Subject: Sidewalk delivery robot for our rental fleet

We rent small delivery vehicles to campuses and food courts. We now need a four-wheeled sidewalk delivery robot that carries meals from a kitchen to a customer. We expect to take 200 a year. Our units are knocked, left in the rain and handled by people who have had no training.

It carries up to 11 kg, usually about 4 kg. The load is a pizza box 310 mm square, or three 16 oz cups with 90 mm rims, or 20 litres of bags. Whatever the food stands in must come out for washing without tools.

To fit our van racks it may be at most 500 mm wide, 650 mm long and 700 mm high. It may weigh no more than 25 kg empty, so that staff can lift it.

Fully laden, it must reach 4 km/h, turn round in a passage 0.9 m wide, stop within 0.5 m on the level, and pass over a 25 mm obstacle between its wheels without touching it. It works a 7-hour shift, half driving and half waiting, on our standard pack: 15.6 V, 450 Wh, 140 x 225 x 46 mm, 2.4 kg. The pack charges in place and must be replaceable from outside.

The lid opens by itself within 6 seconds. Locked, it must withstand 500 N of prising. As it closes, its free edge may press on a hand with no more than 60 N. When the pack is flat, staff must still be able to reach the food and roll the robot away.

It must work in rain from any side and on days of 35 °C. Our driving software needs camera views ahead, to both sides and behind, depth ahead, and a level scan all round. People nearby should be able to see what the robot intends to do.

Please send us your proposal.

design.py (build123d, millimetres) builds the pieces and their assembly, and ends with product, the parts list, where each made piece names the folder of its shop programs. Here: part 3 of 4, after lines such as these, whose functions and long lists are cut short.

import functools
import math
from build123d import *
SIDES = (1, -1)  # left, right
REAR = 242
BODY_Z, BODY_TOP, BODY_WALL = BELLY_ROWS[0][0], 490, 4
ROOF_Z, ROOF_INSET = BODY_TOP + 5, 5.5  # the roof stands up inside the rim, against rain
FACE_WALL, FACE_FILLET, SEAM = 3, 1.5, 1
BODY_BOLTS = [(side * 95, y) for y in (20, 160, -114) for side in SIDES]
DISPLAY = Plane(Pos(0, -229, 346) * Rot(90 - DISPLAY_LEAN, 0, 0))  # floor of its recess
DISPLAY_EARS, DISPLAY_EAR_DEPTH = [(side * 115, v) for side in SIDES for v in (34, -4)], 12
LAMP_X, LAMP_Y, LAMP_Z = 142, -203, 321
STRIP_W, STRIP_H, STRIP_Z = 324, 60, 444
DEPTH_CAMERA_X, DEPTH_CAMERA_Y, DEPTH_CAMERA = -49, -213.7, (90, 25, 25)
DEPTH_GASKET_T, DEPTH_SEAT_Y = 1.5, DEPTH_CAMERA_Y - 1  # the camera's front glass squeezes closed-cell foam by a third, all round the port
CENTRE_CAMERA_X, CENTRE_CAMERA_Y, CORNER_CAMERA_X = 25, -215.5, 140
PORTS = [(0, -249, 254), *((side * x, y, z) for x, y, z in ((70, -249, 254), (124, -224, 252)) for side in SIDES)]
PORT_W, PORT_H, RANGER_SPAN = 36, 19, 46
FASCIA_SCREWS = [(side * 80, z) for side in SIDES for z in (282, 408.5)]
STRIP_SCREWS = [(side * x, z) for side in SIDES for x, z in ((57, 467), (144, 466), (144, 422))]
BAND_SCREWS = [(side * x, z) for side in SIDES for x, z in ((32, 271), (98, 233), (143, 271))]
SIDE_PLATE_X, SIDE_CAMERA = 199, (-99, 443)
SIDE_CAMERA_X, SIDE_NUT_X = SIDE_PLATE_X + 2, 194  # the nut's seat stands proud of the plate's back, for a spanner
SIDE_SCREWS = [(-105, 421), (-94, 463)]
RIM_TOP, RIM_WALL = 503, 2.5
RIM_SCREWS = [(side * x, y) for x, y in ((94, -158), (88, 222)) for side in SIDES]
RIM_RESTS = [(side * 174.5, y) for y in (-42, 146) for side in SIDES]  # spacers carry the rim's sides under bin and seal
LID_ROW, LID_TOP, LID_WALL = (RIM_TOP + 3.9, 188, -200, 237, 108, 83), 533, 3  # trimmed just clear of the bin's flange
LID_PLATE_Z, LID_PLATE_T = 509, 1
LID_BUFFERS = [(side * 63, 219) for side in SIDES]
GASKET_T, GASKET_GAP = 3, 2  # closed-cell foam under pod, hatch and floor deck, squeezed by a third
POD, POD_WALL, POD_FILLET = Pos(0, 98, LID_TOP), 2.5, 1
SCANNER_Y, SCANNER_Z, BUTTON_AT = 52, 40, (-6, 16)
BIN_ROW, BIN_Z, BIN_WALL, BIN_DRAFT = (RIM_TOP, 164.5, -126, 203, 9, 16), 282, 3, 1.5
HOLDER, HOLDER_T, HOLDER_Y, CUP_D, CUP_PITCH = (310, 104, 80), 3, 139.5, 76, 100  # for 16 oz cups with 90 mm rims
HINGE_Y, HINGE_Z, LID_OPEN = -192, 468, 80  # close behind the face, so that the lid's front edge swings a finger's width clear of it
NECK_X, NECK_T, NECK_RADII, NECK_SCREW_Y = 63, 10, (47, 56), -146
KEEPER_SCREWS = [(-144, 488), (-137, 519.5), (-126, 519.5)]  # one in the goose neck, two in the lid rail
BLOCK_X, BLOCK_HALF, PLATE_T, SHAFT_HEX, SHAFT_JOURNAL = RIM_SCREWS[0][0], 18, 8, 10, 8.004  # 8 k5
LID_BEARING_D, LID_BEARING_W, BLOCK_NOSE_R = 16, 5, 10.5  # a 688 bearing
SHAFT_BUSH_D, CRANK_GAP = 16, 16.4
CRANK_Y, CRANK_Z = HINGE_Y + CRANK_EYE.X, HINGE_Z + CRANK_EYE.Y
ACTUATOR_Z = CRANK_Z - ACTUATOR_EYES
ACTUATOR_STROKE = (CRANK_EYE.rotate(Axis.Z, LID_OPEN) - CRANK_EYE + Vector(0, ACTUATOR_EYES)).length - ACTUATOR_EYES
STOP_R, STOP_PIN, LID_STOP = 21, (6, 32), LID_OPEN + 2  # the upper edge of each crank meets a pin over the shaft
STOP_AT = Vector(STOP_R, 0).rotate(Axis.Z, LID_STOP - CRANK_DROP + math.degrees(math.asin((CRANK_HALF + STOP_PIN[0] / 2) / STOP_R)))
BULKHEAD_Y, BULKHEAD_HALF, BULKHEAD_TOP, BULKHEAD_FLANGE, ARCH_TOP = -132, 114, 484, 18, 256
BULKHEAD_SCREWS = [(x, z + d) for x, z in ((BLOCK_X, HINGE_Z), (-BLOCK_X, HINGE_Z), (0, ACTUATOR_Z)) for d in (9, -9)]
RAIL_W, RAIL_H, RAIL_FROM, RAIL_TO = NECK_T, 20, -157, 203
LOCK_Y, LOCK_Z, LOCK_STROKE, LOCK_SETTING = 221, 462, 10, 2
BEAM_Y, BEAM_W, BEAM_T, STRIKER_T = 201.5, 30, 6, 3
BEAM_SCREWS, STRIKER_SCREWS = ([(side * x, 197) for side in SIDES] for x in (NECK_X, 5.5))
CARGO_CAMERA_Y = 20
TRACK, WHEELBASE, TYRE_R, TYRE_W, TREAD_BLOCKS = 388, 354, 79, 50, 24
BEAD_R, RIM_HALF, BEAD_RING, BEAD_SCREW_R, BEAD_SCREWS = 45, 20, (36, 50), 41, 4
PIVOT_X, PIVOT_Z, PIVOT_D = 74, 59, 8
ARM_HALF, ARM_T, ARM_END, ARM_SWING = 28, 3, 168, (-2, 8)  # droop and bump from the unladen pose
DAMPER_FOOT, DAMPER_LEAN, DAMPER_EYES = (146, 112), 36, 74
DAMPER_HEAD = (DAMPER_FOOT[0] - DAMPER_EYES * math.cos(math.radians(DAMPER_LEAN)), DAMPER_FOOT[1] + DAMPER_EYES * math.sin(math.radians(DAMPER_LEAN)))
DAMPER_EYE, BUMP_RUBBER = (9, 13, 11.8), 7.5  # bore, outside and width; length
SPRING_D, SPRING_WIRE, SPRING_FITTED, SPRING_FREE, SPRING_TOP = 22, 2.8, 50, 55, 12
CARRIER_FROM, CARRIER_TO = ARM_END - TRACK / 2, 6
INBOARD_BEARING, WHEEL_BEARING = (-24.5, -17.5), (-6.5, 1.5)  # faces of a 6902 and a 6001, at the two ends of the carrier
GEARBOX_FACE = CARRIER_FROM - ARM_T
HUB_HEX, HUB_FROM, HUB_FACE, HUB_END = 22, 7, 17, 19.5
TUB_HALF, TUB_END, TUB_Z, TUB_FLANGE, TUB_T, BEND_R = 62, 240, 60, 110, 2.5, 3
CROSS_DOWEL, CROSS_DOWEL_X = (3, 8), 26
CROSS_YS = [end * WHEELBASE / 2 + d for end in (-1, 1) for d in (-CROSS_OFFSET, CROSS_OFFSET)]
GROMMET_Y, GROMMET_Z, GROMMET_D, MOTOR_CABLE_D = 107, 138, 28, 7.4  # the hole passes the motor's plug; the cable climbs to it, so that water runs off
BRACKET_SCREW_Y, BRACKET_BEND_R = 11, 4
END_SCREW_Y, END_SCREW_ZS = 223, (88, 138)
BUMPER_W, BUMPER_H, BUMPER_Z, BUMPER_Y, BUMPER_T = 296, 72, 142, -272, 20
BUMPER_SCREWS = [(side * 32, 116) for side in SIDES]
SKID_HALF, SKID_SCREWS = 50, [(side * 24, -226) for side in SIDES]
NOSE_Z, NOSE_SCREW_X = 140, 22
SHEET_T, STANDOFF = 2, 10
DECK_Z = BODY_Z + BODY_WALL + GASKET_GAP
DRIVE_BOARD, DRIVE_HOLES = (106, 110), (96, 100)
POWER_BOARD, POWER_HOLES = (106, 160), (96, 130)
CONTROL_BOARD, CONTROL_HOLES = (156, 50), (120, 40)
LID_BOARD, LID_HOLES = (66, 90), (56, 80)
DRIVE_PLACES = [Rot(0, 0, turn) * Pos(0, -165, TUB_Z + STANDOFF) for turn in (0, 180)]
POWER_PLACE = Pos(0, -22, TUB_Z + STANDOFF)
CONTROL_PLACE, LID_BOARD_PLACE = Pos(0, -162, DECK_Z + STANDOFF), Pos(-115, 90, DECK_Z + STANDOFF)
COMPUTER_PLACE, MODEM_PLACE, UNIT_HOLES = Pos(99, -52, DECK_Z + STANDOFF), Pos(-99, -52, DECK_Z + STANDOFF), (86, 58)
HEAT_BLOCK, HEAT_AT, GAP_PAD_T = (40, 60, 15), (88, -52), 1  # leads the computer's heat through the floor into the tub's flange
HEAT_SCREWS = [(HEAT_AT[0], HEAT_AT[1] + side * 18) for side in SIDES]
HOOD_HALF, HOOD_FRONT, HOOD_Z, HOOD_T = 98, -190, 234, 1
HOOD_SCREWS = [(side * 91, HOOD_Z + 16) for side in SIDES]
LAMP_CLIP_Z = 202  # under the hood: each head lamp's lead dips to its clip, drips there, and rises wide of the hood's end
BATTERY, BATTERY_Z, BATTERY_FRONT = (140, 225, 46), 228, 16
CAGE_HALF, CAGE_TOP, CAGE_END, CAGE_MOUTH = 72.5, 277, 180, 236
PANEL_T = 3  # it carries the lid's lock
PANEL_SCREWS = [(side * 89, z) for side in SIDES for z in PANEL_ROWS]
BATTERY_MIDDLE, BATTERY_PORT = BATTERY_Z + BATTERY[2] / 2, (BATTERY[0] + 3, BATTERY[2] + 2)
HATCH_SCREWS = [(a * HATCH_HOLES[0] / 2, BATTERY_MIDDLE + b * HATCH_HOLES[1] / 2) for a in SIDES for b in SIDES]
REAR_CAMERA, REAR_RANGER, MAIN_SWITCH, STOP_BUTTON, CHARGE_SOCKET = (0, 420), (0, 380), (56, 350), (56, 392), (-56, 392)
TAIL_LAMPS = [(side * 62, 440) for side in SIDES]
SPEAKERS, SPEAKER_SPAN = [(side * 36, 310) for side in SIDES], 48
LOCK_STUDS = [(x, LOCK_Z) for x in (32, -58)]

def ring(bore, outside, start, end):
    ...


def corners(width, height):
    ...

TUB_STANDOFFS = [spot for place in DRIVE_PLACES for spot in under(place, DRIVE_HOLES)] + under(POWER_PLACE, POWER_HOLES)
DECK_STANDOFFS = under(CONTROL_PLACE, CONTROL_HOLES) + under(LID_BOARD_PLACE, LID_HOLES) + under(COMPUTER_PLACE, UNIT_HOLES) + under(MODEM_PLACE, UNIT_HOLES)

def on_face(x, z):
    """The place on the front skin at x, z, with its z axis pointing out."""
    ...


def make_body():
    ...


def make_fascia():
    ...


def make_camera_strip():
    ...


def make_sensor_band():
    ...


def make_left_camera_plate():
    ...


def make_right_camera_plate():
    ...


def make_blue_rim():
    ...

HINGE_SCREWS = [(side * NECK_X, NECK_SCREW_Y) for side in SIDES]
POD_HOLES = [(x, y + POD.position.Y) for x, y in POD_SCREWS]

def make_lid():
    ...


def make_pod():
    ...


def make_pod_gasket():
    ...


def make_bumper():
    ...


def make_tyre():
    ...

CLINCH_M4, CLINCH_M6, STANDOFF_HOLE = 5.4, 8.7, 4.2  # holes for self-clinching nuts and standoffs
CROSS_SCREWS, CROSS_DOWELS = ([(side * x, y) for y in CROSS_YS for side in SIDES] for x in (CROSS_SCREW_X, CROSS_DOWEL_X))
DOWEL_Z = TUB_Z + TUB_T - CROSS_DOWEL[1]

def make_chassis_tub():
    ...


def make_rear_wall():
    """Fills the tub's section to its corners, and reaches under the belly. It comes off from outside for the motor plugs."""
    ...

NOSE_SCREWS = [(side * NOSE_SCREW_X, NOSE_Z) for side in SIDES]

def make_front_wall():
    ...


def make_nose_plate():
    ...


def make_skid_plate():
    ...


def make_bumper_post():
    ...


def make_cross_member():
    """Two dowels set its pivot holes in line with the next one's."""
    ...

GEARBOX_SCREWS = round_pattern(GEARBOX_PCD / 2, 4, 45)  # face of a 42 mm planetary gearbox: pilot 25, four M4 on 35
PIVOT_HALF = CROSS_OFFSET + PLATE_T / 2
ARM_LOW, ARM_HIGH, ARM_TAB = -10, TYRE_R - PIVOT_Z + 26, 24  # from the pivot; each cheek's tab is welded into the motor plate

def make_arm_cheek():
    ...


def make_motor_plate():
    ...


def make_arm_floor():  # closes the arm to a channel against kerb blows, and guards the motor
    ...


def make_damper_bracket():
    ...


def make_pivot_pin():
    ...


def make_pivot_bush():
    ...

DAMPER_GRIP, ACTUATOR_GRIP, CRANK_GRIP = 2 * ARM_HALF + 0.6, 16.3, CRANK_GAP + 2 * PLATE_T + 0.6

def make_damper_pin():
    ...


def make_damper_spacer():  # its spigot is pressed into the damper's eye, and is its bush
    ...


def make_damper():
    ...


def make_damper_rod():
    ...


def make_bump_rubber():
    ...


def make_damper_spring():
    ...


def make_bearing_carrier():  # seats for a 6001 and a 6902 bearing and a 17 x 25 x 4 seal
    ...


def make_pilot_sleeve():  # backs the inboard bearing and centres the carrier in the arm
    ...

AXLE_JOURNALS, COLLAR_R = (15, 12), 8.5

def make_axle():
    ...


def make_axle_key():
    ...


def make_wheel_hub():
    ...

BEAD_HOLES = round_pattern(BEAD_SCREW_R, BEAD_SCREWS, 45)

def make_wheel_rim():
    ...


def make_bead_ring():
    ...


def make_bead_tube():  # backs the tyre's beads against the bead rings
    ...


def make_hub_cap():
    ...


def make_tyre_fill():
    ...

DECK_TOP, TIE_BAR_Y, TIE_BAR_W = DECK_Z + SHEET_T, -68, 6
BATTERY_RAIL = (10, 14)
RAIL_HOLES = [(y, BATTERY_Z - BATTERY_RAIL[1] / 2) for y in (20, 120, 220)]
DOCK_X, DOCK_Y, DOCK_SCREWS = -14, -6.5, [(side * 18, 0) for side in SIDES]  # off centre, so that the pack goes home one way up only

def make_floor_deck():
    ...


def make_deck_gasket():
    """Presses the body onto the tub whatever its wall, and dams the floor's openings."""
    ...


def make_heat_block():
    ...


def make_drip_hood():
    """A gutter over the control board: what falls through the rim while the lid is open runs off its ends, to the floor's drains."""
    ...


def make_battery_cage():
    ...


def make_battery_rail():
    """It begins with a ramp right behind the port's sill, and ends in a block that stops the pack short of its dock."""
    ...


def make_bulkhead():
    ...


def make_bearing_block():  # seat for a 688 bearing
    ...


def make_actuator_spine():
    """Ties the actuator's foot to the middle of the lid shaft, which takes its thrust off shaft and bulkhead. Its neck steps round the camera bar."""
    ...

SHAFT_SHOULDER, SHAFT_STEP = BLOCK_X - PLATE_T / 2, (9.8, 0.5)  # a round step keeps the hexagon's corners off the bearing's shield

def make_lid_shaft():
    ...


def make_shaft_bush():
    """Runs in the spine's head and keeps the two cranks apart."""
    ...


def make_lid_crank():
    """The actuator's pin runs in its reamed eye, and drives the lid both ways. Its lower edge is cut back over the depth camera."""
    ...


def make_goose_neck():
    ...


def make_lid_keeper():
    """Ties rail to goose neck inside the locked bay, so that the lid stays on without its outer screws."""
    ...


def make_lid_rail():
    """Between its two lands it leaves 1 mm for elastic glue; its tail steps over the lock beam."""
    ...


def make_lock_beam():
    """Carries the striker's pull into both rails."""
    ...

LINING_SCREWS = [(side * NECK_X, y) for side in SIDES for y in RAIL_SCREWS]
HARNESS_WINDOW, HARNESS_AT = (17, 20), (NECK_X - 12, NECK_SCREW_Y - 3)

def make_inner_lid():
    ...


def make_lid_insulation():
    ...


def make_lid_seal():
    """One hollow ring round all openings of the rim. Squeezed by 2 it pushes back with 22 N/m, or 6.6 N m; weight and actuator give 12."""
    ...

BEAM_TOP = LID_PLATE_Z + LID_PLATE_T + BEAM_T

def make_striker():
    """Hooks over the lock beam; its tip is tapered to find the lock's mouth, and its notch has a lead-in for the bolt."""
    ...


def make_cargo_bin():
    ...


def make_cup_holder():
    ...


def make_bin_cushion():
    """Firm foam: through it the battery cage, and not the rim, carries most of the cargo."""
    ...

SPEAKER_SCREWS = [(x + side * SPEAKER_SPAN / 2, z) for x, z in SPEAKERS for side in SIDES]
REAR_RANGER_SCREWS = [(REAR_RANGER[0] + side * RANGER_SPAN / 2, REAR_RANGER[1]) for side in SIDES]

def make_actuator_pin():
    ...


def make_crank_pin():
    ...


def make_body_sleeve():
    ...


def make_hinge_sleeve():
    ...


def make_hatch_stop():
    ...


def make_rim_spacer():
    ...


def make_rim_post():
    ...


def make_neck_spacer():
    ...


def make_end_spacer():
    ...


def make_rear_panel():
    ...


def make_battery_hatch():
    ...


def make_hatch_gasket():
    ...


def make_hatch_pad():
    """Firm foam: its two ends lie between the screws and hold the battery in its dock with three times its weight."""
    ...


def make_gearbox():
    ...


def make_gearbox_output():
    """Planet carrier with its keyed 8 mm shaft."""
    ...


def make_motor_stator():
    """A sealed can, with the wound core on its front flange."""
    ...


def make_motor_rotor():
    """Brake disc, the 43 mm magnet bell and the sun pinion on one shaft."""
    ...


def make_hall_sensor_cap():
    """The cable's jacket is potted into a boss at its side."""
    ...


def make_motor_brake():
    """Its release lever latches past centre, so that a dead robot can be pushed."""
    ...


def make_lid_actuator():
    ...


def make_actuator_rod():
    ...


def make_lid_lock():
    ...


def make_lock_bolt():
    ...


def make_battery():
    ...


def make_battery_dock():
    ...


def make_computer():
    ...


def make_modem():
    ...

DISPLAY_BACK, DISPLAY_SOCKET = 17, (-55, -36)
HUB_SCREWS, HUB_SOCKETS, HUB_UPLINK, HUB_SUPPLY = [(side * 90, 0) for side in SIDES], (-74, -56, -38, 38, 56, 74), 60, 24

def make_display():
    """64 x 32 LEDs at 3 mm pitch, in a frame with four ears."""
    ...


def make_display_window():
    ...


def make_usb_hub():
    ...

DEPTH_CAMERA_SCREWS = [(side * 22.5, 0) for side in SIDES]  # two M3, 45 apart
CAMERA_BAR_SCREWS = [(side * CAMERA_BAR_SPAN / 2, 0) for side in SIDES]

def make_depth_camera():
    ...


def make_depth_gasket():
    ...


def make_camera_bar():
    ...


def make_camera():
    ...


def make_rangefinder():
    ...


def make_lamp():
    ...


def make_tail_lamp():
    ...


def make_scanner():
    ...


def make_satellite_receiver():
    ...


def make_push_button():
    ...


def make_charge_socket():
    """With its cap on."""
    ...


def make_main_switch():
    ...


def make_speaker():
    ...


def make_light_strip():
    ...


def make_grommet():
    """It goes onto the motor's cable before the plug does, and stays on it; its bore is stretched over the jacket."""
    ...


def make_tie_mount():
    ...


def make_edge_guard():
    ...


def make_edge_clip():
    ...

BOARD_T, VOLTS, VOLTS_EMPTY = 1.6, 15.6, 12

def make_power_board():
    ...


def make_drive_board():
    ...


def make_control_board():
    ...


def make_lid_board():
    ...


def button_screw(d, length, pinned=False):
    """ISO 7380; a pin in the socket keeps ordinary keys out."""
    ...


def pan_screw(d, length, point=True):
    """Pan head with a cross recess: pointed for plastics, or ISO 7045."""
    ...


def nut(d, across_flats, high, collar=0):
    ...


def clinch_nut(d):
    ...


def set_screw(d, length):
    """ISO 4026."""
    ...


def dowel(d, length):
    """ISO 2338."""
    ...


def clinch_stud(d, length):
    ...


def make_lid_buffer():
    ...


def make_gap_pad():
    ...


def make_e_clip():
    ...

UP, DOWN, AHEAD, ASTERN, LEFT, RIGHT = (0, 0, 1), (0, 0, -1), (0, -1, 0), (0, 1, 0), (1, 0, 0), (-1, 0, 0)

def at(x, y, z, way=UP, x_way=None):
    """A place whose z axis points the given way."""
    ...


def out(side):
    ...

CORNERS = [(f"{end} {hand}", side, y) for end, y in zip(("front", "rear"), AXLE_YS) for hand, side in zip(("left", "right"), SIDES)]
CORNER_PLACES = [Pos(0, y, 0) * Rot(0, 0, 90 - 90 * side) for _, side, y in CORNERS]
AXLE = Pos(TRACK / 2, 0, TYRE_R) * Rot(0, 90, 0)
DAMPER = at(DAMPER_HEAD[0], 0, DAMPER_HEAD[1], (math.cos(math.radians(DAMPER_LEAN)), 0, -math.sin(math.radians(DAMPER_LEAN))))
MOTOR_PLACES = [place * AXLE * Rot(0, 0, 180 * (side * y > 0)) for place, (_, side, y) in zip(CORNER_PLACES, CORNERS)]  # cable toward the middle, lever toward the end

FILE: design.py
GROMMET_PLACES = [at(side * TUB_HALF, math.copysign(GROMMET_Y, y), GROMMET_Z, out(side)) for _, side, y in CORNERS]
RING_PLACES = [AXLE * Rot(turn, 0, 0) * Pos(0, 0, RIM_HALF) for turn in (0, 180)]
PANEL_Y = REAR + PANEL_T
DEPTH_CAMERA_PLACE = at(DEPTH_CAMERA_X, DEPTH_CAMERA_Y + DEPTH_CAMERA[2], STRIP_Z, AHEAD)
HUB_PLACE = DISPLAY.offset(-DISPLAY_BACK).location
RECEIVER_PLACE = POD * Pos(0, -38, 21 - POD_WALL)
DOCK_PLACE = Pos(DOCK_X, DOCK_Y, BATTERY_MIDDLE)
BOARDS = [*((place, DRIVE_HOLES) for place in DRIVE_PLACES), (POWER_PLACE, POWER_HOLES), (CONTROL_PLACE, CONTROL_HOLES), (LID_BOARD_PLACE, LID_HOLES)]
TIE_MOUNTS = {  # what each is stuck to, and where; the bundle runs along its x
    "lid link": ("Battery cage-1", at(-CAGE_HALF, 12, 242, RIGHT)), "actuator": ("Battery cage-1", at(-CAGE_HALF, 12, 260, RIGHT)),
    "rear": ("Battery cage-1", at(-CAGE_HALF, 172, 245, RIGHT)), "camera ahead": ("Battery cage-1", at(CAGE_HALF, 30, 245, LEFT)),
    "camera astern": ("Battery cage-1", at(CAGE_HALF, 165, 245, LEFT)), "camera high": ("Rear panel-1", at(72, REAR, 330, AHEAD, UP)),
    "riser": ("Rear panel-1", at(-72, REAR, 325, AHEAD, UP)), "right": ("Rear panel-1", at(-40, REAR, 352, AHEAD)), "left": ("Rear panel-1", at(8, REAR, 348, AHEAD)),
    "charge roof": ("Battery cage-1", at(10, 212, CAGE_TOP)), **{f"charge {name}": ("Battery cage-1", at(CAGE_HALF, y, 263, LEFT)) for name, y in (("astern", 165), ("ahead", 30))},
    "bulkhead": ("Bulkhead-1", at(NECK_X + 20, BULKHEAD_Y, 310, AHEAD, UP)), "modem": ("Bulkhead-1", at(-16, BULKHEAD_Y + SHEET_T, ARCH_TOP + 7, ASTERN)),
    "lid edge": ("Inner lid-1", at(NECK_X - 15, -108, LID_PLATE_Z + LID_PLATE_T, UP, ASTERN)), "lid middle": ("Inner lid-1", at(35, -15, LID_PLATE_Z + LID_PLATE_T, UP, ASTERN)),
    "lid pod": ("Inner lid-1", at(18, 80, LID_PLATE_Z + LID_PLATE_T, UP, ASTERN))}
EDGE_CLIPS = {
    **{f"{name} {side}": ("Bulkhead-1", at(side * (BULKHEAD_HALF - SHEET_T / 2), BULKHEAD_Y + SHEET_T - BULKHEAD_FLANGE, z, AHEAD)) for name, z in (("lamp", LAMP_CLIP_Z), ("camera", 398)) for side in SIDES},
    **{f"{name} arch": ("Bulkhead-1", at(x, BULKHEAD_Y + SHEET_T / 2, ARCH_TOP, DOWN, ASTERN)) for name, x in (("actuator", -54), ("supply", 22), ("hub", 40), ("lid", 54))},
    **{f"{name} bar": ("Floor deck-1", at(x, TIE_BAR_Y + way[1] * TIE_BAR_W / 2, DECK_Z + SHEET_T / 2, way, UP))
       for name, x, way in (("control", -8, AHEAD), ("lid", -24, ASTERN), ("computer", 36, ASTERN), ("supply", 20, AHEAD), ("battery", 5, ASTERN))}}


def each_corner(piece, *places):
    return [corner * place * piece for corner in CORNER_PLACES for place in places]


def placed(piece, places):
    return [place * piece for place in places]


def on_panel(x, z, depth=0):
    return at(x, PANEL_Y - depth, z, ASTERN)


def on_hinge(x, side=1):
    return at(x, HINGE_Y, HINGE_Z, out(side))


def behind(place, wall):
    """On the back of a wall, facing in."""
    return place * Pos(0, 0, -wall) * Rot(180, 0, 0)


if __name__ == "__main__":
    # Each camera and lamp with the wall that it is clamped to
    cameras = [(at(CENTRE_CAMERA_X, CENTRE_CAMERA_Y, STRIP_Z, AHEAD), FACE_WALL),
               *((on_face(side * CORNER_CAMERA_X, STRIP_Z).offset(0.8).location, 4.7) for side in SIDES),
               *((at(side * SIDE_CAMERA_X, *SIDE_CAMERA, out(side), (0, side, 0)), SIDE_CAMERA_X - SIDE_NUT_X) for side in SIDES),
               (at(REAR_CAMERA[0], PANEL_Y, REAR_CAMERA[1], ASTERN, RIGHT), PANEL_T), (at(0, CARGO_CAMERA_Y, LID_PLATE_Z, DOWN, RIGHT), LID_PLATE_T)]
    lamps = [*((at(side * LAMP_X, LAMP_Y, LAMP_Z, AHEAD), FACE_WALL) for side in SIDES), *((on_panel(*spot), PANEL_T) for spot in TAIL_LAMPS)]
    buttons = [(POD * Pos(*BUTTON_AT, SCANNER_Z), POD_WALL), (on_panel(*STOP_BUTTON), PANEL_T), (on_panel(*CHARGE_SOCKET), PANEL_T)]
    face_screws = [on_face(*spot) for spot in FASCIA_SCREWS + STRIP_SCREWS + BAND_SCREWS]
    eyes = (DAMPER_HEAD, DAMPER_FOOT)
    end_screws = [(side, end * END_SCREW_Y, z) for end in (-1, 1) for side in SIDES for z in END_SCREW_ZS]
    cranks = [side * (CRANK_GAP + PLATE_T) / 2 for side in SIDES]
    keeper_x = NECK_X - NECK_T / 2 - SHEET_T

    assembly = Compound(children=[
        Location() * make_chassis_tub(),  # Chassis tub-1
        Pos(0, -TUB_END, 0) * make_front_wall(),  # Front wall-1
        Pos(0, TUB_END, 0) * Rot(0, 0, 180) * make_rear_wall(),  # Rear wall-1
        *placed(clinch_nut(4), [at(side * (TUB_HALF - 2 * TUB_T), y, z, out(-side)) for side, y, z in end_screws]),  # Wall nut
        *placed(button_screw(4, 8), [at(side * TUB_HALF, y, z, out(side)) for side, y, z in end_screws]),  # Wall screw
        *placed(make_cross_member(), [at(0, y + PLATE_T / 2, PIVOT_Z, AHEAD) for y in CROSS_YS]),  # Cross member
        *placed(dowel(*CROSS_DOWEL), [Pos(x, y, DOWEL_Z) for x, y in CROSS_DOWELS]),  # Cross member dowel
        *placed(button_screw(4, 12), [Pos(x, y, TUB_Z + TUB_T) for x, y in CROSS_SCREWS]),  # Cross member screw
        *placed(clinch_nut(6), [at(x, y, BODY_Z - TUB_T, DOWN) for x, y in BODY_BOLTS]),  # Body nut
        *placed(ring(3, STANDOFF_HOLE, 0, STANDOFF), [Pos(x, y, TUB_Z) for x, y in TUB_STANDOFFS] + [Pos(x, y, DECK_Z) for x, y in DECK_STANDOFFS]),  # Standoff
        at(0, BUMPER_Y, BUMPER_Z, AHEAD) * make_bumper(),  # Bumper-1
        Location() * make_skid_plate(),  # Skid plate-1
        *placed(make_bumper_post(), [at(x, -TUB_END, z, AHEAD) for x, z in BUMPER_SCREWS]),  # Bumper post
        *placed(pan_screw(4.8, 50), [at(x, TUB_T - TUB_END, z, ASTERN) for x, z in BUMPER_SCREWS]),  # Bumper screw
        at(0, -TUB_END, NOSE_Z, AHEAD) * make_nose_plate(),  # Nose plate-1
        *placed(clinch_nut(4), [at(x, TUB_T - TUB_END, z, ASTERN) for x, z in NOSE_SCREWS] + [Pos(x, y, TUB_Z + TUB_T) for x, y in SKID_SCREWS]),  # Nose nut
        *placed(button_screw(4, 8), [at(x, -TUB_END - TUB_T, z, AHEAD) for x, z in NOSE_SCREWS] + [at(x, y, TUB_Z - TUB_T, DOWN) for x, y in SKID_SCREWS]),  # Nose screw

        *placed(make_grommet(), GROMMET_PLACES),  # Grommet
        *each_corner(make_damper_bracket(), Pos(DAMPER_HEAD[0], 0, DAMPER_HEAD[1])),  # Damper bracket
        *each_corner(clinch_nut(4), *(at(TUB_HALF - TUB_T, side * BRACKET_SCREW_Y, DAMPER_HEAD[1], RIGHT) for side in SIDES)),  # Bracket nut
        *each_corner(button_screw(4, 8), *(at(TUB_HALF + ARM_T, side * BRACKET_SCREW_Y, DAMPER_HEAD[1], LEFT) for side in SIDES)),  # Bracket screw
        *each_corner(make_arm_cheek(), *(at(PIVOT_X, y, PIVOT_Z, AHEAD) for y in (ARM_HALF, ARM_T - ARM_HALF))),  # Arm cheek
        *each_corner(make_motor_plate(), at(ARM_END - ARM_T, 0, TYRE_R, LEFT)),  # Motor plate
        *each_corner(make_arm_floor(), Pos(PIVOT_X, 0, PIVOT_Z + ARM_LOW)),  # Arm floor
        *each_corner(make_pivot_bush(), *(at(PIVOT_X, side * ARM_HALF, PIVOT_Z, (0, side, 0)) for side in SIDES)),  # Pivot bush

        *each_corner(make_pivot_pin(), at(PIVOT_X, 0, PIVOT_Z, ASTERN)),  # Pivot pin
        *each_corner(nut(6, 10, 5.2, 1.8), *(at(PIVOT_X, side * PIVOT_HALF, PIVOT_Z, (0, side, 0)) for side in SIDES)),  # Pivot nut
        *each_corner(make_damper(), DAMPER),  # Damper
        *each_corner(make_damper_rod(), DAMPER),  # Damper rod
        *each_corner(make_damper_spring(), DAMPER * Pos(0, 0, SPRING_TOP)),  # Damper spring
        *each_corner(make_bump_rubber(), DAMPER * Pos(0, 0, SPRING_TOP + SPRING_FITTED)),  # Bump rubber
        *each_corner(make_damper_pin(), *(at(x, 0, z, ASTERN) for x, z in eyes)),  # Damper pin
        *each_corner(make_damper_spacer(), *(at(x, side * DAMPER_EYE[2] / 2, z, (0, side, 0)) for x, z in eyes for side in SIDES)),  # Damper spacer
        *each_corner(make_e_clip(), *(at(x, side * (DAMPER_GRIP / 2 + 0.02), z, (0, side, 0), RIGHT) for x, z in eyes for side in SIDES)),  # Damper clip
        *each_corner(make_gearbox(), AXLE),  # Gearbox
        *each_corner(make_gearbox_output(), AXLE),  # Gearbox output
        *each_corner(make_motor_stator(), AXLE),  # Motor stator
        *each_corner(make_motor_rotor(), AXLE),  # Motor rotor
        *placed(make_hall_sensor_cap(), MOTOR_PLACES),  # Hall sensor cap
        *placed(make_motor_brake(), MOTOR_PLACES),  # Motor brake
        *each_corner(make_bearing_carrier(), AXLE),  # Bearing carrier
        *each_corner(button_screw(4, 40), *(AXLE * Pos(x, y, CARRIER_TO) for x, y in GEARBOX_SCREWS)),  # Carrier screw
        *each_corner(make_pilot_sleeve(), AXLE),  # Pilot sleeve
        *each_corner(ring(19.5, 28, 0, 7), AXLE * Pos(0, 0, INBOARD_BEARING[0])),  # Inboard bearing outer
        *each_corner(ring(AXLE_JOURNALS[0], 19.2, 0, 7), AXLE * Pos(0, 0, INBOARD_BEARING[0])),  # Inboard bearing inner
        *each_corner(ring(17.4, 28, 0, 8), AXLE * Pos(0, 0, WHEEL_BEARING[0])),  # Wheel bearing outer
        *each_corner(ring(AXLE_JOURNALS[1], 17.1, 0, 8), AXLE * Pos(0, 0, WHEEL_BEARING[0])),  # Wheel bearing inner
        *each_corner(ring(17, 25, 0, 4), AXLE * Pos(0, 0, CARRIER_TO - 4)),  # Axle seal
        *each_corner(make_axle(), AXLE),  # Axle
        *each_corner(make_axle_key(), AXLE),  # Axle key
        *each_corner(make_wheel_hub(), AXLE),  # Wheel hub
        *each_corner(make_wheel_rim(), AXLE),  # Wheel rim
        *placed(make_tyre(), [at(side * TRACK / 2, y, TYRE_R, RIGHT) for _, side, y in CORNERS]),  # Tyre
        *each_corner(make_tyre_fill(), AXLE),  # Tyre fill
        *each_corner(make_bead_tube(), AXLE),  # Bead tube
        *each_corner(make_bead_ring(), *RING_PLACES),  # Bead ring
        *each_corner(pan_screw(2.9, 9.5), *(place * Pos(x, y, SHEET_T) for place in RING_PLACES for x, y in BEAD_HOLES)),  # Bead screw
        *each_corner(make_hub_cap(), AXLE * Pos(0, 0, HUB_END)),  # Hub cap
        *each_corner(button_screw(5, 12), AXLE * Pos(0, 0, HUB_END + 3)),  # Hub screw

        *placed(make_drive_board(), DRIVE_PLACES),  # Drive board
        POWER_PLACE * make_power_board(),  # Power board-1
        CONTROL_PLACE * make_control_board(),  # Control board-1
        LID_BOARD_PLACE * make_lid_board(),  # Lid board-1
        *placed(button_screw(3, 8), [place * Pos(x, y, BOARD_T) for place, holes in BOARDS for x, y in corners(*holes)]),  # Board screw
        Pos(*HEAT_AT, BODY_Z) * make_heat_block(),  # Heat block-1
        *placed(button_screw(4, 12), [at(x, y, BODY_Z - TUB_T, DOWN) for x, y in HEAT_SCREWS]),  # Heat block screw
        Pos(*HEAT_AT, BODY_Z + HEAT_BLOCK[2]) * make_gap_pad(),  # Thermal pad-1
        COMPUTER_PLACE * make_computer(),  # Computer-1
        MODEM_PLACE * make_modem(),  # Modem-1
        *placed(button_screw(3, 8), [place * Pos(x, y, 2) for place in (COMPUTER_PLACE, MODEM_PLACE) for x, y in corners(*UNIT_HOLES)]),  # Unit screw

        Location() * make_body(),  # Body-1
        Pos(0, 0, DECK_Z - GASKET_T) * make_deck_gasket(),  # Deck gasket-1
        Pos(0, 0, DECK_Z) * make_floor_deck(),  # Floor deck-1
        *placed(make_body_sleeve(), [Pos(x, y, BODY_Z) for x, y in BODY_BOLTS]),  # Body sleeve
        *placed(button_screw(6, 20), [Pos(x, y, DECK_TOP + SHEET_T) for x, y in BODY_BOLTS]),  # Body bolt
        Location() * make_battery_cage(),  # Battery cage-1
        *placed(make_battery_rail(), [at(x, 0, BATTERY_Z, LEFT) for x in (CAGE_HALF - SHEET_T - BATTERY_RAIL[0], SHEET_T - CAGE_HALF)]),  # Battery rail
        *placed(pan_screw(2.9, 9.5), [at(side * CAGE_HALF, y, z, out(side)) for side in SIDES for y, z in RAIL_HOLES]),  # Rail screw
        DOCK_PLACE * make_battery_dock(),  # Battery dock-1
        *placed(button_screw(3, 8), [DOCK_PLACE * at(x, -SHEET_T, z, AHEAD) for x, z in DOCK_SCREWS]),  # Dock screw
        Pos(0, BATTERY_FRONT, BATTERY_MIDDLE) * make_battery(),  # Battery-1
        Pos(0, CAGE_END / 2, CAGE_TOP) * make_bin_cushion(),  # Bin cushion-1
        Location() * make_cargo_bin(),  # Cargo bin-1
        Pos(0, HOLDER_Y, BIN_Z + BIN_WALL) * make_cup_holder(),  # Cup holder-1

        Location() * make_fascia(),  # Fascia-1
        Location() * make_camera_strip(),  # Camera strip-1
        Location() * make_sensor_band(),  # Sensor band-1
        *placed(button_screw(3, 8), [plane.location for plane in face_screws]),  # Face screw
        *placed(ring(3, 4, -4, 0), [plane.offset(-FACE_WALL).location for plane in face_screws]),  # Face insert
        DISPLAY.location * make_display_window(),  # Display window-1
        DISPLAY.location * make_display(),  # Display-1
        *placed(pan_screw(2.9, 9.5), [behind(DISPLAY.location * Pos(spot), DISPLAY_EAR_DEPTH + 2) for spot in DISPLAY_EARS]),  # Display screw
        HUB_PLACE * make_usb_hub(),  # USB hub-1
        *placed(button_screw(3, 8), [behind(HUB_PLACE * Pos(spot), 2) for spot in HUB_SCREWS]),  # USB hub screw
        at(DEPTH_CAMERA_X, DEPTH_SEAT_Y, STRIP_Z, ASTERN) * make_depth_gasket(),  # Depth gasket-1
        DEPTH_CAMERA_PLACE * make_depth_camera(),  # Depth camera-1
        behind(DEPTH_CAMERA_PLACE, 0) * make_camera_bar(),  # Camera bar-1
        *placed(button_screw(3, 6), [behind(DEPTH_CAMERA_PLACE * Pos(spot), SHEET_T) for spot in DEPTH_CAMERA_SCREWS]),  # Depth camera screw
        *placed(pan_screw(2.9, 9.5), [behind(DEPTH_CAMERA_PLACE * Pos(spot), SHEET_T) for spot in CAMERA_BAR_SCREWS]),  # Camera bar screw
        *placed(make_camera(), [place for place, _ in cameras]),  # Camera
        *placed(nut(16, 18, 3), [behind(*seat) for seat in cameras + buttons]),  # Panel nut
        *placed(make_lamp(), [place for place, _ in lamps[:2]]),  # Head lamp
        *placed(make_tail_lamp(), [place for place, _ in lamps[2:]]),  # Tail lamp
        *placed(nut(10, 14, 3), [behind(*seat) for seat in lamps]),  # Lamp nut
        *placed(make_rangefinder(), [at(*port, AHEAD) for port in PORTS] + [on_panel(*REAR_RANGER, PANEL_T)]),  # Rangefinder
        *placed(pan_screw(2.2, 6.5), [at(x + side * RANGER_SPAN / 2, y + 2, z, ASTERN) for x, y, z in PORTS for side in SIDES]),  # Rangefinder screw
        Location() * make_left_camera_plate(),  # Left camera plate-1
        Location() * make_right_camera_plate(),  # Right camera plate-1
        *placed(button_screw(3, 10), [at(side * SIDE_PLATE_X, y, z, out(side)) for side in SIDES for y, z in SIDE_SCREWS]),  # Side screw
        *placed(ring(3, 4, -4, 0), [at(side * (SIDE_PLATE_X - 5.1), y, z, out(side)) for side in SIDES for y, z in SIDE_SCREWS]),  # Side insert

        at(0, PANEL_Y, 0, AHEAD) * make_rear_panel(),  # Rear panel-1
        *placed(button_screw(4, 8, True), [on_panel(*spot) for spot in PANEL_SCREWS]),  # Panel screw
        *placed(clinch_stud(4, 12), [behind(on_panel(*spot), 0) for spot in LOCK_STUDS]),  # Lock stud
        *placed(nut(4, 7, 3.2, 1.8), [behind(on_panel(*spot), PANEL_T + SHEET_T) for spot in LOCK_STUDS]),  # Lock nut
        *placed(ring(4, 5, -4, 0), [on_panel(*spot, PANEL_T) for spot in PANEL_SCREWS] + [Pos(x, y, ROOF_Z) for x, y in RIM_SCREWS[2:]]),  # Panel insert
        *placed(pan_screw(2, 8, False), [on_panel(*spot) for spot in REAR_RANGER_SCREWS]),  # Rear sensor screw
        *placed(nut(2, 4, 1.6), [behind(on_panel(*spot), PANEL_T + 2) for spot in REAR_RANGER_SCREWS]),  # Rear sensor nut
        *placed(make_speaker(), [on_panel(*spot, PANEL_T) for spot in SPEAKERS]),  # Speaker
        *placed(button_screw(3, 8), [on_panel(*spot) for spot in SPEAKER_SCREWS]),  # Speaker screw
        on_panel(*MAIN_SWITCH) * make_main_switch(),  # Main switch-1
        buttons[1][0] * make_push_button(),  # Stop button-1
        buttons[2][0] * make_charge_socket(),  # Charge socket-1
        Pos(0, LOCK_Y, LOCK_Z) * make_lid_lock(),  # Lid lock-1
        Pos(0, LOCK_Y, LOCK_Z) * make_lock_bolt(),  # Lock bolt-1
        on_panel(0, BATTERY_MIDDLE, -GASKET_GAP) * make_battery_hatch(),  # Battery hatch-1
        behind(on_panel(0, BATTERY_MIDDLE), -GASKET_GAP) * make_hatch_gasket(),  # Hatch gasket-1
        behind(on_panel(0, BATTERY_MIDDLE), -GASKET_GAP) * make_hatch_pad(),  # Hatch pad-1
        *placed(make_hatch_stop(), [on_panel(*spot) for spot in HATCH_SCREWS]),  # Hatch stop
        *placed(clinch_nut(4), [behind(on_panel(*spot), PANEL_T) for spot in HATCH_SCREWS]),  # Hatch nut
        *placed(button_screw(4, 10, True), [on_panel(*spot, -GASKET_GAP - SHEET_T) for spot in HATCH_SCREWS]),  # Hatch screw

        Location() * make_bulkhead(),  # Bulkhead-1
        Location() * make_drip_hood(),  # Drip hood-1
        *placed(clinch_nut(4), [at(x, BULKHEAD_Y + SHEET_T, z, ASTERN) for x, z in HOOD_SCREWS]),  # Hood nut
        *placed(button_screw(4, 8), [at(x, BULKHEAD_Y - HOOD_T, z, AHEAD) for x, z in HOOD_SCREWS]),  # Hood screw
        *placed(make_bearing_block(), [on_hinge(side * (BLOCK_X + PLATE_T / 2), -side) for side in SIDES]),  # Bearing block
        *placed(ring(10.9, LID_BEARING_D, 0, LID_BEARING_W), [on_hinge(side * SHAFT_SHOULDER, side) for side in SIDES]),  # Lid bearing outer
        *placed(ring(8, 10.6, 0, LID_BEARING_W), [on_hinge(side * SHAFT_SHOULDER, side) for side in SIDES]),  # Lid bearing inner
        at(-PLATE_T / 2, CRANK_Y, ACTUATOR_Z, LEFT) * make_actuator_spine(),  # Actuator spine-1
        *placed(button_screw(4, 8), [at(x, BULKHEAD_Y + SHEET_T, z, ASTERN) for x, z in BULKHEAD_SCREWS]),  # Bulkhead screw
        on_hinge(0) * make_lid_shaft(),  # Lid shaft-1
        on_hinge(-CRANK_GAP / 2) * make_shaft_bush(),  # Shaft bush-1
        *placed(make_lid_crank(), [on_hinge(x - PLATE_T / 2) for x in cranks]),  # Lid crank
        *placed(make_neck_spacer(), [on_hinge(side * (CRANK_GAP / 2 + PLATE_T), side) for side in SIDES]),  # Neck spacer
        *placed(make_goose_neck(), [on_hinge(side * NECK_X - NECK_T / 2) for side in SIDES]),  # Goose neck
        *placed(make_end_spacer(), [on_hinge(side * (NECK_X + NECK_T / 2), side) for side in SIDES]),  # End spacer
        at(-STOP_PIN[1] / 2, HINGE_Y + STOP_AT.X, HINGE_Z + STOP_AT.Y, LEFT) * dowel(*STOP_PIN),  # Stop pin-1
        *placed(set_screw(4, 5), [at(x, HINGE_Y - SHAFT_HEX / 2 - 5, HINGE_Z, AHEAD) for x in (NECK_X, -NECK_X, *cranks)]),  # Lever set screw
        Pos(0, CRANK_Y, ACTUATOR_Z) * make_lid_actuator(),  # Lid actuator-1
        Pos(0, CRANK_Y, ACTUATOR_Z) * make_actuator_rod(),  # Actuator rod-1
        at(0, CRANK_Y, ACTUATOR_Z, LEFT) * make_actuator_pin(),  # Actuator pin-1
        at(0, CRANK_Y, CRANK_Z, LEFT) * make_crank_pin(),  # Crank pin-1
        *placed(make_e_clip(), [at(side * (grip / 2 + 0.02), CRANK_Y, z, out(side)) for z, grip in ((ACTUATOR_Z, ACTUATOR_GRIP), (CRANK_Z, CRANK_GRIP)) for side in SIDES]),  # Actuator clip

        Location() * make_blue_rim(),  # Blue rim-1
        Pos(0, 0, RIM_TOP - RIM_WALL) * make_light_strip(),  # Light strip-1
        *placed(make_rim_post(), [Pos(x, y, HINGE_Z + BLOCK_HALF) for x, y in RIM_SCREWS[:2]]),  # Rim post
        *placed(make_rim_spacer(), [Pos(x, y, ROOF_Z) for x, y in RIM_SCREWS[2:] + RIM_RESTS]),  # Rim spacer
        Pos(0, 0, RIM_TOP) * make_lid_seal(),  # Lid seal-1
        *placed(make_lid_buffer(), [at(x, y, RIM_TOP, DOWN) for x, y in LID_BUFFERS]),  # Lid buffer
        *placed(button_screw(4, 25), [Pos(x, y, RIM_TOP) for x, y in RIM_SCREWS[:2]]),  # Rim screw
        *placed(button_screw(4, 12), [Pos(x, y, RIM_TOP) for x, y in RIM_SCREWS[2:]]),  # Rear rim screw
        Location() * make_lid(),  # Lid-1
        *placed(make_lid_rail(), [at(side * NECK_X - RAIL_W / 2, 0, LID_PLATE_Z + LID_PLATE_T, LEFT) for side in SIDES]),  # Lid rail
        *placed(make_lid_keeper(), [at(x, 0, 0, LEFT) for x in (keeper_x, -keeper_x - SHEET_T)]),  # Lid keeper
        *placed(button_screw(4, 10), [at(side * keeper_x, y, z, out(-side)) for side in SIDES for y, z in KEEPER_SCREWS]),  # Keeper screw
        Pos(0, 0, BEAM_TOP - BEAM_T) * make_lock_beam(),  # Lock beam-1
        *placed(button_screw(4, 16), [at(x, y, LID_PLATE_Z, DOWN) for x, y in BEAM_SCREWS]),  # Beam screw
        *placed(make_lid_insulation(), [Pos(side * (NECK_X + RAIL_W / 2), 0, LID_TOP - LID_WALL - RAIL_H / 2) * Rot(0, 90 - 90 * side, 0) for side in SIDES]),  # Lid insulation
        Pos(0, 0, LID_PLATE_Z) * make_inner_lid(),  # Inner lid-1
        *placed(button_screw(4, 8), [at(x, y, LID_PLATE_Z, DOWN) for x, y in LINING_SCREWS]),  # Inner lid screw
        Location() * make_striker(),  # Striker-1
        *placed(button_screw(4, 8), [Pos(x, y, BEAM_TOP + STRIKER_T) for x, y in STRIKER_SCREWS]),  # Striker screw
        *placed(make_hinge_sleeve(), [Pos(x, y, LID_TOP - LID_WALL) for x, y in HINGE_SCREWS]),  # Hinge sleeve
        *placed(button_screw(5, 35, True), [Pos(x, y, LID_TOP) for x, y in HINGE_SCREWS]),  # Hinge screw
        POD * make_pod(),  # Pod-1
        POD * make_pod_gasket(),  # Pod gasket-1
        *placed(pan_screw(2.9, 9.5), [at(x, y, LID_TOP - LID_WALL, DOWN) for x, y in POD_HOLES]),  # Pod screw
        POD * Pos(0, SCANNER_Y, SCANNER_Z) * make_scanner(),  # Scanner-1
        *placed(button_screw(3, 8), [behind(POD * Pos(side * 15, SCANNER_Y, SCANNER_Z), POD_WALL) for side in SIDES]),  # Scanner screw
        RECEIVER_PLACE * make_satellite_receiver(),  # Satellite receiver-1
        buttons[0][0] * make_push_button(),  # Pod button-1
        *placed(make_tie_mount(), [place for _, place in TIE_MOUNTS.values()]),  # Tie mount
        *placed(make_edge_clip(), [place for _, place in EDGE_CLIPS.values()]),  # Edge clip
        Pos(HARNESS_AT[0] - 1.5, HARNESS_AT[1] + HARNESS_WINDOW[1] / 2, LID_PLATE_Z + LID_PLATE_T / 2) * make_edge_guard(),  # Edge guard-1
    ])

    def copies(name, count, first=1):
        return [f"{name}-{n}" for n in range(first, first + count)]

    def of_corner(k, name, each=1):
        return copies(name, each, k * each + 1)

    def put(names, way=UP, travel=60, **more):
        return {"put": [names] if isinstance(names, str) else names, "from": list(way), "travel": travel, **more}

    def group(name, first, *steps):
        return {"group": name, "steps": [{"put": [first]}, *steps]}

    def pressed(names, into):
        return [[name, into, "press"] for name in names]

    def axis_of(place, sign=1):
        return tuple(Plane(place).z_dir * sign)

    def clamped(unit, ring_nut, seat):
        """A unit goes through a wall from outside, and its nut on from behind."""
        return [put(unit, axis_of(seat[0]), 30), put(ring_nut, axis_of(seat[0], -1), 25)]

    def camera(n):
        return clamped(f"Camera-{n}", f"Panel nut-{n}", cameras[n - 1])

    anchors = {name: (f"{piece}-{n}", *seat) for piece, seats in (("Tie mount", TIE_MOUNTS), ("Edge clip", EDGE_CLIPS)) for n, (name, seat) in enumerate(seats.items(), 1)}

    def mounts_on(copy, way):
        return [anchor for anchor, host, place in anchors.values() if host == copy and Plane(place).z_dir == Vector(way)]

    def along_face(name, first, count):
        return [put(f"{name}-{n + 1}", tuple(face_screws[n].z_dir), 20) for n in range(first, first + count)]

    SHEET, BAR, STAINLESS = "aluminium 5052-H32", "aluminium 6061-T6", "stainless steel 303"
    BLACK, POWDER, BRIGHT = "#1b1b1e plastic", "#18181a paint", "aluminium"
    MADE = {
        "Chassis tub": (SHEET, POWDER), "Front wall": (SHEET, POWDER), "Rear wall": (SHEET, POWDER), "Cross member": (BAR, "black anodised"),
        "Bumper": ("HDPE", "#222225 plastic"), "Skid plate": (SHEET, POWDER), "Bumper post": ("acetal (POM)", BLACK), "Nose plate": (SHEET, BRIGHT),
        "Damper bracket": (SHEET, POWDER), "Arm cheek": ("mild steel S235", POWDER), "Motor plate": ("mild steel S235", POWDER), "Arm floor": ("mild steel S235", POWDER),
        "Pivot bush": ("acetal (POM)", BLACK), "Pivot pin": (STAINLESS, "stainless steel"),
        "Damper pin": ("alloy steel 42CrMo4", "zinc steel"), "Damper spacer": ("acetal (POM)", BLACK), "Bearing carrier": (BAR, "black anodised"),
        "Pilot sleeve": (BAR, BRIGHT), "Axle": (STAINLESS, "stainless steel"), "Wheel hub": (BAR, BRIGHT), "Wheel rim": ("PA6-GF30", BLACK),
        "Tyre": ("rubber", "#343334 rubber"), "Bead ring": (BAR, BRIGHT), "Bead tube": (BAR, BRIGHT), "Hub cap": (BAR, BRIGHT),
        "Drive board": ("FR4", "green plastic"), "Power board": ("FR4", "green plastic"), "Control board": ("FR4", "green plastic"), "Lid board": ("FR4", "green plastic"),
        "Body": ("HDPE", "#55535a plastic"), "Body sleeve": (BAR, BRIGHT), "Floor deck": (SHEET, BRIGHT), "Battery cage": (SHEET, BRIGHT), "Battery rail": ("acetal (POM)", "white plastic"),
        "Bin cushion": ("foam", "grey foam"), "Cargo bin": ("HDPE", "#d9dadb plastic"), "Cup holder": ("PP", "#d9dadb plastic"),
        "Fascia": ("ASA", "#222225 plastic"), "Camera strip": ("ASA", BLACK), "Sensor band": ("ASA", "#222225 plastic"), "Display window": ("acrylic", "#605f66 plastic"),
        "Depth gasket": ("foam", "black foam"), "Camera bar": (SHEET, BRIGHT), "Left camera plate": ("PA12", BLACK), "Right camera plate": ("PA12", BLACK),
        "Rear panel": (SHEET, POWDER), "Battery hatch": (SHEET, POWDER), "Hatch pad": ("foam", "grey foam"), "Hatch gasket": ("foam", "black foam"), "Hatch stop": (BAR, BRIGHT),
        "Bulkhead": (SHEET, BRIGHT), "Bearing block": (BAR, BRIGHT), "Actuator spine": (BAR, BRIGHT), "Lid shaft": (STAINLESS, "stainless steel"), "Lid crank": (BAR, BRIGHT),
        "Goose neck": (BAR, BRIGHT), "Actuator pin": (STAINLESS, "stainless steel"), "Blue rim": ("PC", "#1590e0 plastic"), "Rim spacer": (BAR, BRIGHT),
        "Rim post": (BAR, BRIGHT), "Neck spacer": ("acetal (POM)", "white plastic"), "End spacer": ("acetal (POM)", "white plastic"), "Lid keeper": ("mild steel S235", "zinc steel"),
        "Deck gasket": ("foam", "black foam"), "Heat block": (BAR, BRIGHT), "Drip hood": (SHEET, BRIGHT),
        "Shaft bush": ("acetal (POM)", "white plastic"), "Crank pin": ("alloy steel 42CrMo4", "zinc steel"), "Hinge sleeve": (STAINLESS, "stainless steel"), "Lock beam": (BAR, BRIGHT),
        "Lid": ("ASA", "#202022 plastic"), "Lid rail": (BAR, BRIGHT), "Lid insulation": ("foam", "grey foam"), "Inner lid": (SHEET, "black anodised"),
        "Striker": ("mild steel S235", "zinc steel"), "Pod": ("ASA", BLACK), "Pod gasket": ("foam", "black foam")}

    def thread(male, d, pitch, start, end):
        return {"male": male, "d": d, "pitch": pitch, "from": list(start), "to": list(end)}

    def unit(name, grams, finish=BLACK, threads=(), **more):
        return {"bought": name, "grams": grams, "finish": finish, "threads": list(threads), **more}

    # Motor: 0.125 N m at 6.3 A; the drives hold it to 4800 rpm. Brake: 12 V 1.5 W, 0.1 N m, which is 3.2 N m at the wheel and 0.5 g laden
    GEARMOTOR = ("sealed flat outer-rotor brushless motor 15 V 63 W, run up to 4800 rpm and wound for 4500 rpm at 12 V, with 42 mm 32:1 planetary gearbox, keyed shaft, Hall encoder, "
                 "spring-applied brake with latching hand release, and a PUR-jacketed lead")
    COIL_OVER = f"coil-over damper, eyes 77 mm, with bump rubber and spring {SPRING_WIRE} x {SPRING_D} x {SPRING_FREE}, 12.6 N/mm"
    ACTUATOR = "linear actuator 12 V 18 W 300 N, 50 mm at 12 mm/s, with worm gear, slip clutch, steep lead screw and limit switches"  # slips at 400 N, or 30 N on the open lid
    LOCK = "sealed solenoid bolt lock 12 V 8 W, holds 500 N, spring return, with shuttered key override and a switch that closes over the striker's last 4 mm"
    LAMP_THREAD, BUTTON_THREAD = [thread(True, 10, 1, (0, 0, 0), (0, 0, -11))], [thread(True, 16, 1, (0, 0, 0), (0, 0, -16))]
    STANDARD = {  # machine screws and set screws carry a locking patch to DIN 267-28, and those outside are stainless
        "ISO7380 M3x6": ("Depth camera screw",), "ISO7380 M3x10": ("Side screw",),
        "ISO7380 M3x8": ("Board screw", "Unit screw", "Dock screw", "Face screw", "USB hub screw", "Scanner screw", "Speaker screw"),
        "ISO7380 M4x8": ("Wall screw", "Nose screw", "Bracket screw", "Panel screw", "Bulkhead screw", "Inner lid screw", "Striker screw", "Hood screw"),
        "ISO7380 M4x10": ("Hatch screw", "Keeper screw"), "ISO7380 M4x16": ("Beam screw",),
        "ISO7380 M4x12": ("Cross member screw", "Heat block screw", "Rear rim screw"), "ISO7380 M4x25": ("Rim screw",), "ISO7380 M4x40": ("Carrier screw",),
        "ISO7380 M5x12": ("Hub screw",), "ISO7380 M5x35": ("Hinge screw",), "ISO7380 M6x20": ("Body bolt",),
        "ISO4026 M4x5": ("Lever set screw",),
        "ISO7045 M2x8": ("Rear sensor screw",), "ISO4032 M2": ("Rear sensor nut",), "ISO7040 M6": ("Pivot nut",),
        "STUD M4x12": ("Lock stud",), "ISO10511 M4": ("Lock nut",), "ISO2338 3x8": ("Cross member dowel",), "ISO2338 6x32": ("Stop pin",), "FOOT 8x6": ("Lid buffer",),
        "TAPPING 2.2x6.5": ("Rangefinder screw",), "TAPPING 4.8x50": ("Bumper screw",),
        "TAPPING 2.9x9.5": ("Bead screw", "Rail screw", "Display screw", "Camera bar screw", "Pod screw"),
        "CLINCH M4": ("Wall nut", "Nose nut", "Bracket nut", "Hatch nut", "Hood nut"), "CLINCH M6": ("Body nut",), "STANDOFF M3x10": ("Standoff",),
        "INSERT M3x4": ("Face insert", "Side insert"), "INSERT M4x4": ("Panel insert",), "DIN6799 5": ("Damper clip", "Actuator clip"),
        "BEARING 6001": ("Wheel bearing outer", "Wheel bearing inner"), "BEARING 6902": ("Inboard bearing outer", "Inboard bearing inner"),
        "BEARING 688": ("Lid bearing outer", "Lid bearing inner")}
    # Sealed units bring their own thin panel gaskets; face panels, camera plates, rear panel and the seams of the tub are bedded in non-setting butyl
    pieces = {
        **{name: {"folder": name.lower().replace(" ", "_"), "material": material, "finish": finish} for name, (material, finish) in MADE.items()},
        **{name: {"bought": size} for size, names in STANDARD.items() for name in names},
        "Gearbox": unit(GEARMOTOR, 150, "blackened steel", [thread(False, 4, 0.7, (x, y, GEARBOX_FACE), (x, y, GEARBOX_FACE - 8)) for x, y in GEARBOX_SCREWS]),
        "Gearbox output": unit(GEARMOTOR, 110, "steel"), "Motor stator": unit(GEARMOTOR, 150, POWDER), "Motor rotor": unit(GEARMOTOR, 80, "steel"),
        "Hall sensor cap": unit(GEARMOTOR, 15, BRIGHT), "Motor brake": unit(GEARMOTOR, 55, "blackened steel"),
        "Damper": unit(COIL_OVER, 22, "black anodised"), "Damper rod": unit(COIL_OVER, 18, "steel"), "Damper spring": unit(COIL_OVER, 26, "blackened steel"),
        "Bump rubber": unit(COIL_OVER, 1, "black rubber", material="rubber NR"),
        "Lid seal": unit("self-adhesive hollow D-section seal 6 x 8, skinned closed-cell EPDM sponge, 1.42 m, ends bonded", 15, "black foam", material="foam"),
        "Thermal pad": unit("thermal pad 40 x 60 x 1.25, 3 W/mK", 8, "grey rubber", material="silicone"),
        "Axle seal": unit("shaft seal 17 x 25 x 4", 3, "black rubber", material="rubber NBR"),
        "Axle key": unit("parallel key DIN 6885 A 3 x 3 x 10", 0.7, "steel"),
        "Tyre fill": unit("closed-cell foam tyre insert 143 x 95 x 41", 55, "grey foam", material="foam"),
        "Grommet": unit("unslit sealing grommet IP67 for a 28 mm hole and cable of 6.5 to 8", 5, "black rubber", material="rubber EPDM"),
        "Tie mount": unit("self-adhesive cable tie mount 12.5 x 12.5", 0.3), "Edge clip": unit("edge clip for a cable tie, for 2 mm sheet", 0.5),
        "Edge guard": unit("adhesive-lined edge grommet strip for 1 mm sheet", 0.1, "black rubber", material="rubber EPDM"),
        "Battery": unit("lithium-ion battery pack 15.6 V 450 Wh 40 A, four high-voltage cells in series (12 to 17.6 V), with protection board, thermistor and a fused, blocking charge port", 2400, "#24384f plastic"),

        "Battery dock": unit("blind-mate connector 40 A with leads and charge contacts, its nose floating 1.5 mm", 30, threads=[thread(False, 3, 0.5, (x, 0, 0), (x, 8, 0)) for x, _ in DOCK_SCREWS]),
        "Computer": unit("embedded GPU computer 9 to 20 V 15 W on a carrier, with heat-spreading base and heat sink", 260, "black anodised"),
        "Modem": unit("dual 4G modem 5 V 2.5 W with internal antennas", 130, BRIGHT),
        "USB hub": unit("self-powered six-port USB 3 hub, 9 to 20 V 0.5 W", 45),
        "Display": unit("LED matrix display 64 x 32, 3 mm pitch, 5 V 6 W, serial input", 170, threads=[thread(False, 3, 0.5, (x, y, -DISPLAY_BACK), (x, y, 8 - DISPLAY_BACK)) for x, y in HUB_SCREWS]),
        "Depth camera": unit("stereo depth camera 90 x 25 x 25 with a sealed one-piece front glass, USB 3, 5 V 2 W", 72, "#08080a plastic", [thread(False, 3, 0.5, (x, y, 0), (x, y, 5)) for x, y in DEPTH_CAMERA_SCREWS]),
        "Camera": unit("sealed wide-angle USB camera 1920 x 1080, H.264 at 8 Mbit/s, M16 x 1, 5 V 0.5 W", 14, "#08080a plastic", [thread(True, 16, 1, (0, 0, 0), (0, 0, -11))]),
        "Rangefinder": unit("sealed single-beam laser rangefinder 8 m, I2C, 5 V 0.35 W", 6, "#08080a plastic"),
        "Scanner": unit("sealed 360 degree laser scanner 12 m, 5 V 1.5 W", 55, "#0c0c0e plastic", [thread(False, 3, 0.5, (side * 15, 0, 0), (side * 15, 0, 7)) for side in SIDES]),
        "Satellite receiver": unit("GNSS receiver with patch antenna 5 V 0.4 W", 30, "#c9c2b0 plastic"),
        "Head lamp": unit("sealed LED lamp 19 mm, warm white, M10 x 1, 5 V 1.5 W", 9, "#f3dc9a plastic", LAMP_THREAD),
        "Tail lamp": unit("sealed LED lamp 19 mm, red, M10 x 1, 12 V 0.5 W, with socket", 9, "#c0281e plastic", LAMP_THREAD),
        "Light strip": unit("side-bending LED strip, blue, 5 x 3, 12 V 4 W", 35, "white plastic"),
        "Speaker": unit("sealed loudspeaker 40 mm, 8 ohm 1 W, with socket", 25, threads=[thread(False, 3, 0.5, (side * SPEAKER_SPAN / 2, 0, 0), (side * SPEAKER_SPAN / 2, 0, -5)) for side in SIDES]),
        "Pod button": unit("sealed push button, M16 x 1, 24 V 1 A", 14, "stainless steel", BUTTON_THREAD),
        "Stop button": unit("sealed latching stop button, normally closed, M16 x 1, 24 V 3 A", 14, "#c0281e plastic", BUTTON_THREAD),
        "Charge socket": unit("sealed two-pole charge socket with cap, M16 x 1, 24 V 10 A", 14, BLACK, BUTTON_THREAD),
        "Main switch": {"bought": "SWITCH rocker"},  # the splash-proof kind
        "Panel nut": unit("panel nut M16 x 1", 2, "brass", [thread(False, 16, 1, (0, 0, 0), (0, 0, 3))]),
        "Lamp nut": unit("panel nut M10 x 1", 2, "brass", [thread(False, 10, 1, (0, 0, 0), (0, 0, 3))]),
        "Lid actuator": unit(ACTUATOR, 230, BRIGHT), "Actuator rod": unit(ACTUATOR, 50, "stainless steel"),
        "Lid lock": unit(LOCK, 140, "zinc steel"),
        "Lock bolt": unit(LOCK, 20, "stainless steel")}
    pieces["Pivot nut"]["finish"], pieces["Hinge screw"]["finish"] = "#1f8fe0 paint", "stainless steel"
    for name in ("Face screw", "Side screw", "Nose screw", "Wall screw", "Bracket screw", "Panel screw", "Hatch screw"):
        pieces[name]["finish"] = "blackened steel"

    bodies = {
        "chassis": ["Chassis tub-1"],
        "lid": ["Lid-1", "Inner lid-1", "Edge guard-1", "Striker-1", "Pod-1", "Scanner-1", "Satellite receiver-1", "Pod button-1", "Pod gasket-1",
                "Lid shaft-1", "Shaft bush-1", "Lock beam-1", "Camera-7", "Panel nut-7", "Panel nut-8",
                *(copy for name in ("Goose neck", "Lid bearing inner", "Lid rail", "Lid insulation", "Lid crank", "Striker screw", "Beam screw", "Hinge sleeve", "Hinge screw", "Scanner screw") for copy in copies(name, 2)),
                *copies("Neck spacer", 2), *copies("End spacer", 2), *copies("Lid keeper", 2), *copies("Keeper screw", 6),
                *copies("Lever set screw", 4), *copies("Inner lid screw", 6), *copies("Pod screw", 4), *mounts_on("Inner lid-1", UP)],
        "actuator": ["Lid actuator-1", "Actuator pin-1", *copies("Actuator clip", 2)], "actuator rod": ["Actuator rod-1", "Crank pin-1", *copies("Actuator clip", 2, 3)], "bolt": ["Lock bolt-1"]}
    joints = [
        {"name": "lock", "type": "slide", "on": "chassis", "moves": "bolt", "at": [-14, LOCK_Y, LOCK_Z], "axis": RIGHT, "range": [0, LOCK_STROKE]},
        {"name": "lid", "type": "hinge", "on": "chassis", "moves": "lid", "at": [0, HINGE_Y, HINGE_Z], "axis": LEFT, "range": [0, LID_OPEN], "after": {"lock": LOCK_STROKE}},
        {"name": "actuator swing", "type": "hinge", "on": "chassis", "moves": "actuator", "at": [0, CRANK_Y, ACTUATOR_Z], "axis": LEFT},
        {"name": "lid actuator", "type": "slide", "on": "actuator", "moves": "actuator rod", "at": [0, CRANK_Y, CRANK_Z - 40], "axis": UP, "range": [0, ACTUATOR_STROKE], "after": {"lock": LOCK_STROKE}}]
    loops = [{"between": ["actuator rod", "lid"], "at": [0, CRANK_Y, CRANK_Z], "axis": LEFT}]
    stops = [*({"joint": "lock", "at": end, "between": ["Lock bolt-1", "Lid lock-1"]} for end in (0, LOCK_STROKE)),
             {"joint": "lid actuator", "at": 0, "between": ["Inner lid-1", "Lid buffer-1"]}, {"joint": "lid actuator", "at": ACTUATOR_STROKE, "between": ["Actuator rod-1", "Lid actuator-1"]}]
    drives = [{"joint": "lid actuator", "by": ["Lid actuator-1", "Actuator rod-1"], "rated": 300, "peak": 400, "speed": 12, "brake": True},
              {"joint": "lock", "by": ["Lid lock-1", "Lock bolt-1"], "rated": 6, "peak": 12, "speed": 40}]
    joins = [
        *pressed(copies("Wall nut", 4) + copies("Nose nut", 2), "Front wall-1"), *pressed(copies("Wall nut", 4, 5), "Rear wall-1"),
        *pressed(copies("Body nut", 6) + copies("Bracket nut", 8) + copies("Nose nut", 2, 3) + copies("Standoff", 12), "Chassis tub-1"),
        *pressed(copies("Standoff", 16, 13), "Floor deck-1"), *pressed(copies("Hatch nut", 4) + copies("Lock stud", 2), "Rear panel-1"), *pressed(copies("Hood nut", 2), "Bulkhead-1"),
        *(join for k in range(4) for join in pressed(of_corner(k, "Cross member dowel", 2), f"Cross member-{k + 1}")),
        ["Stop pin-1", "Actuator spine-1", "press"],
        *pressed(copies("Face insert", 16) + copies("Side insert", 4) + copies("Panel insert", 10), "Body-1"),  # knurled, and melted in
        *pressed(copies("Lid bearing inner", 2), "Lid shaft-1"), *([f"Lid bearing outer-{n}", f"Bearing block-{n}", "press"] for n in (1, 2)),
        *([copy, "Chassis tub-1", "snap"] for copy in copies("Grommet", 4)), ["Main switch-1", "Rear panel-1", "snap"],
        *([copy, "Lid-1", "glue"] for copy in copies("Lid rail", 2) + copies("Lid insulation", 2)),
        *([anchor, host, "glue" if name in TIE_MOUNTS else "clamp"] for name, (anchor, host, _) in anchors.items()),
        ["Display window-1", "Fascia-1", "glue"], ["Depth gasket-1", "Camera strip-1", "glue"],
        ["Satellite receiver-1", "Pod-1", "glue"], ["Deck gasket-1", "Floor deck-1", "glue"], ["Thermal pad-1", "Heat block-1", "glue"],
        *([copy, "Blue rim-1", "glue"] for copy in ("Light strip-1", "Lid seal-1", *copies("Lid buffer", 2), *copies("Rim spacer", 6))),
        *([copy, "Battery hatch-1", "glue"] for copy in ("Hatch gasket-1", "Hatch pad-1", *copies("Hatch stop", 4))), ["Pod gasket-1", "Lid-1", "glue"],
        ["Edge guard-1", "Inner lid-1", "glue"], ["Bin cushion-1", "Battery cage-1", "glue"], ["Cargo bin-1", "Blue rim-1", "rests"], ["Cup holder-1", "Cargo bin-1", "rests"]]
    springs, couples, corner_steps, wheel_steps = [], [], [], []
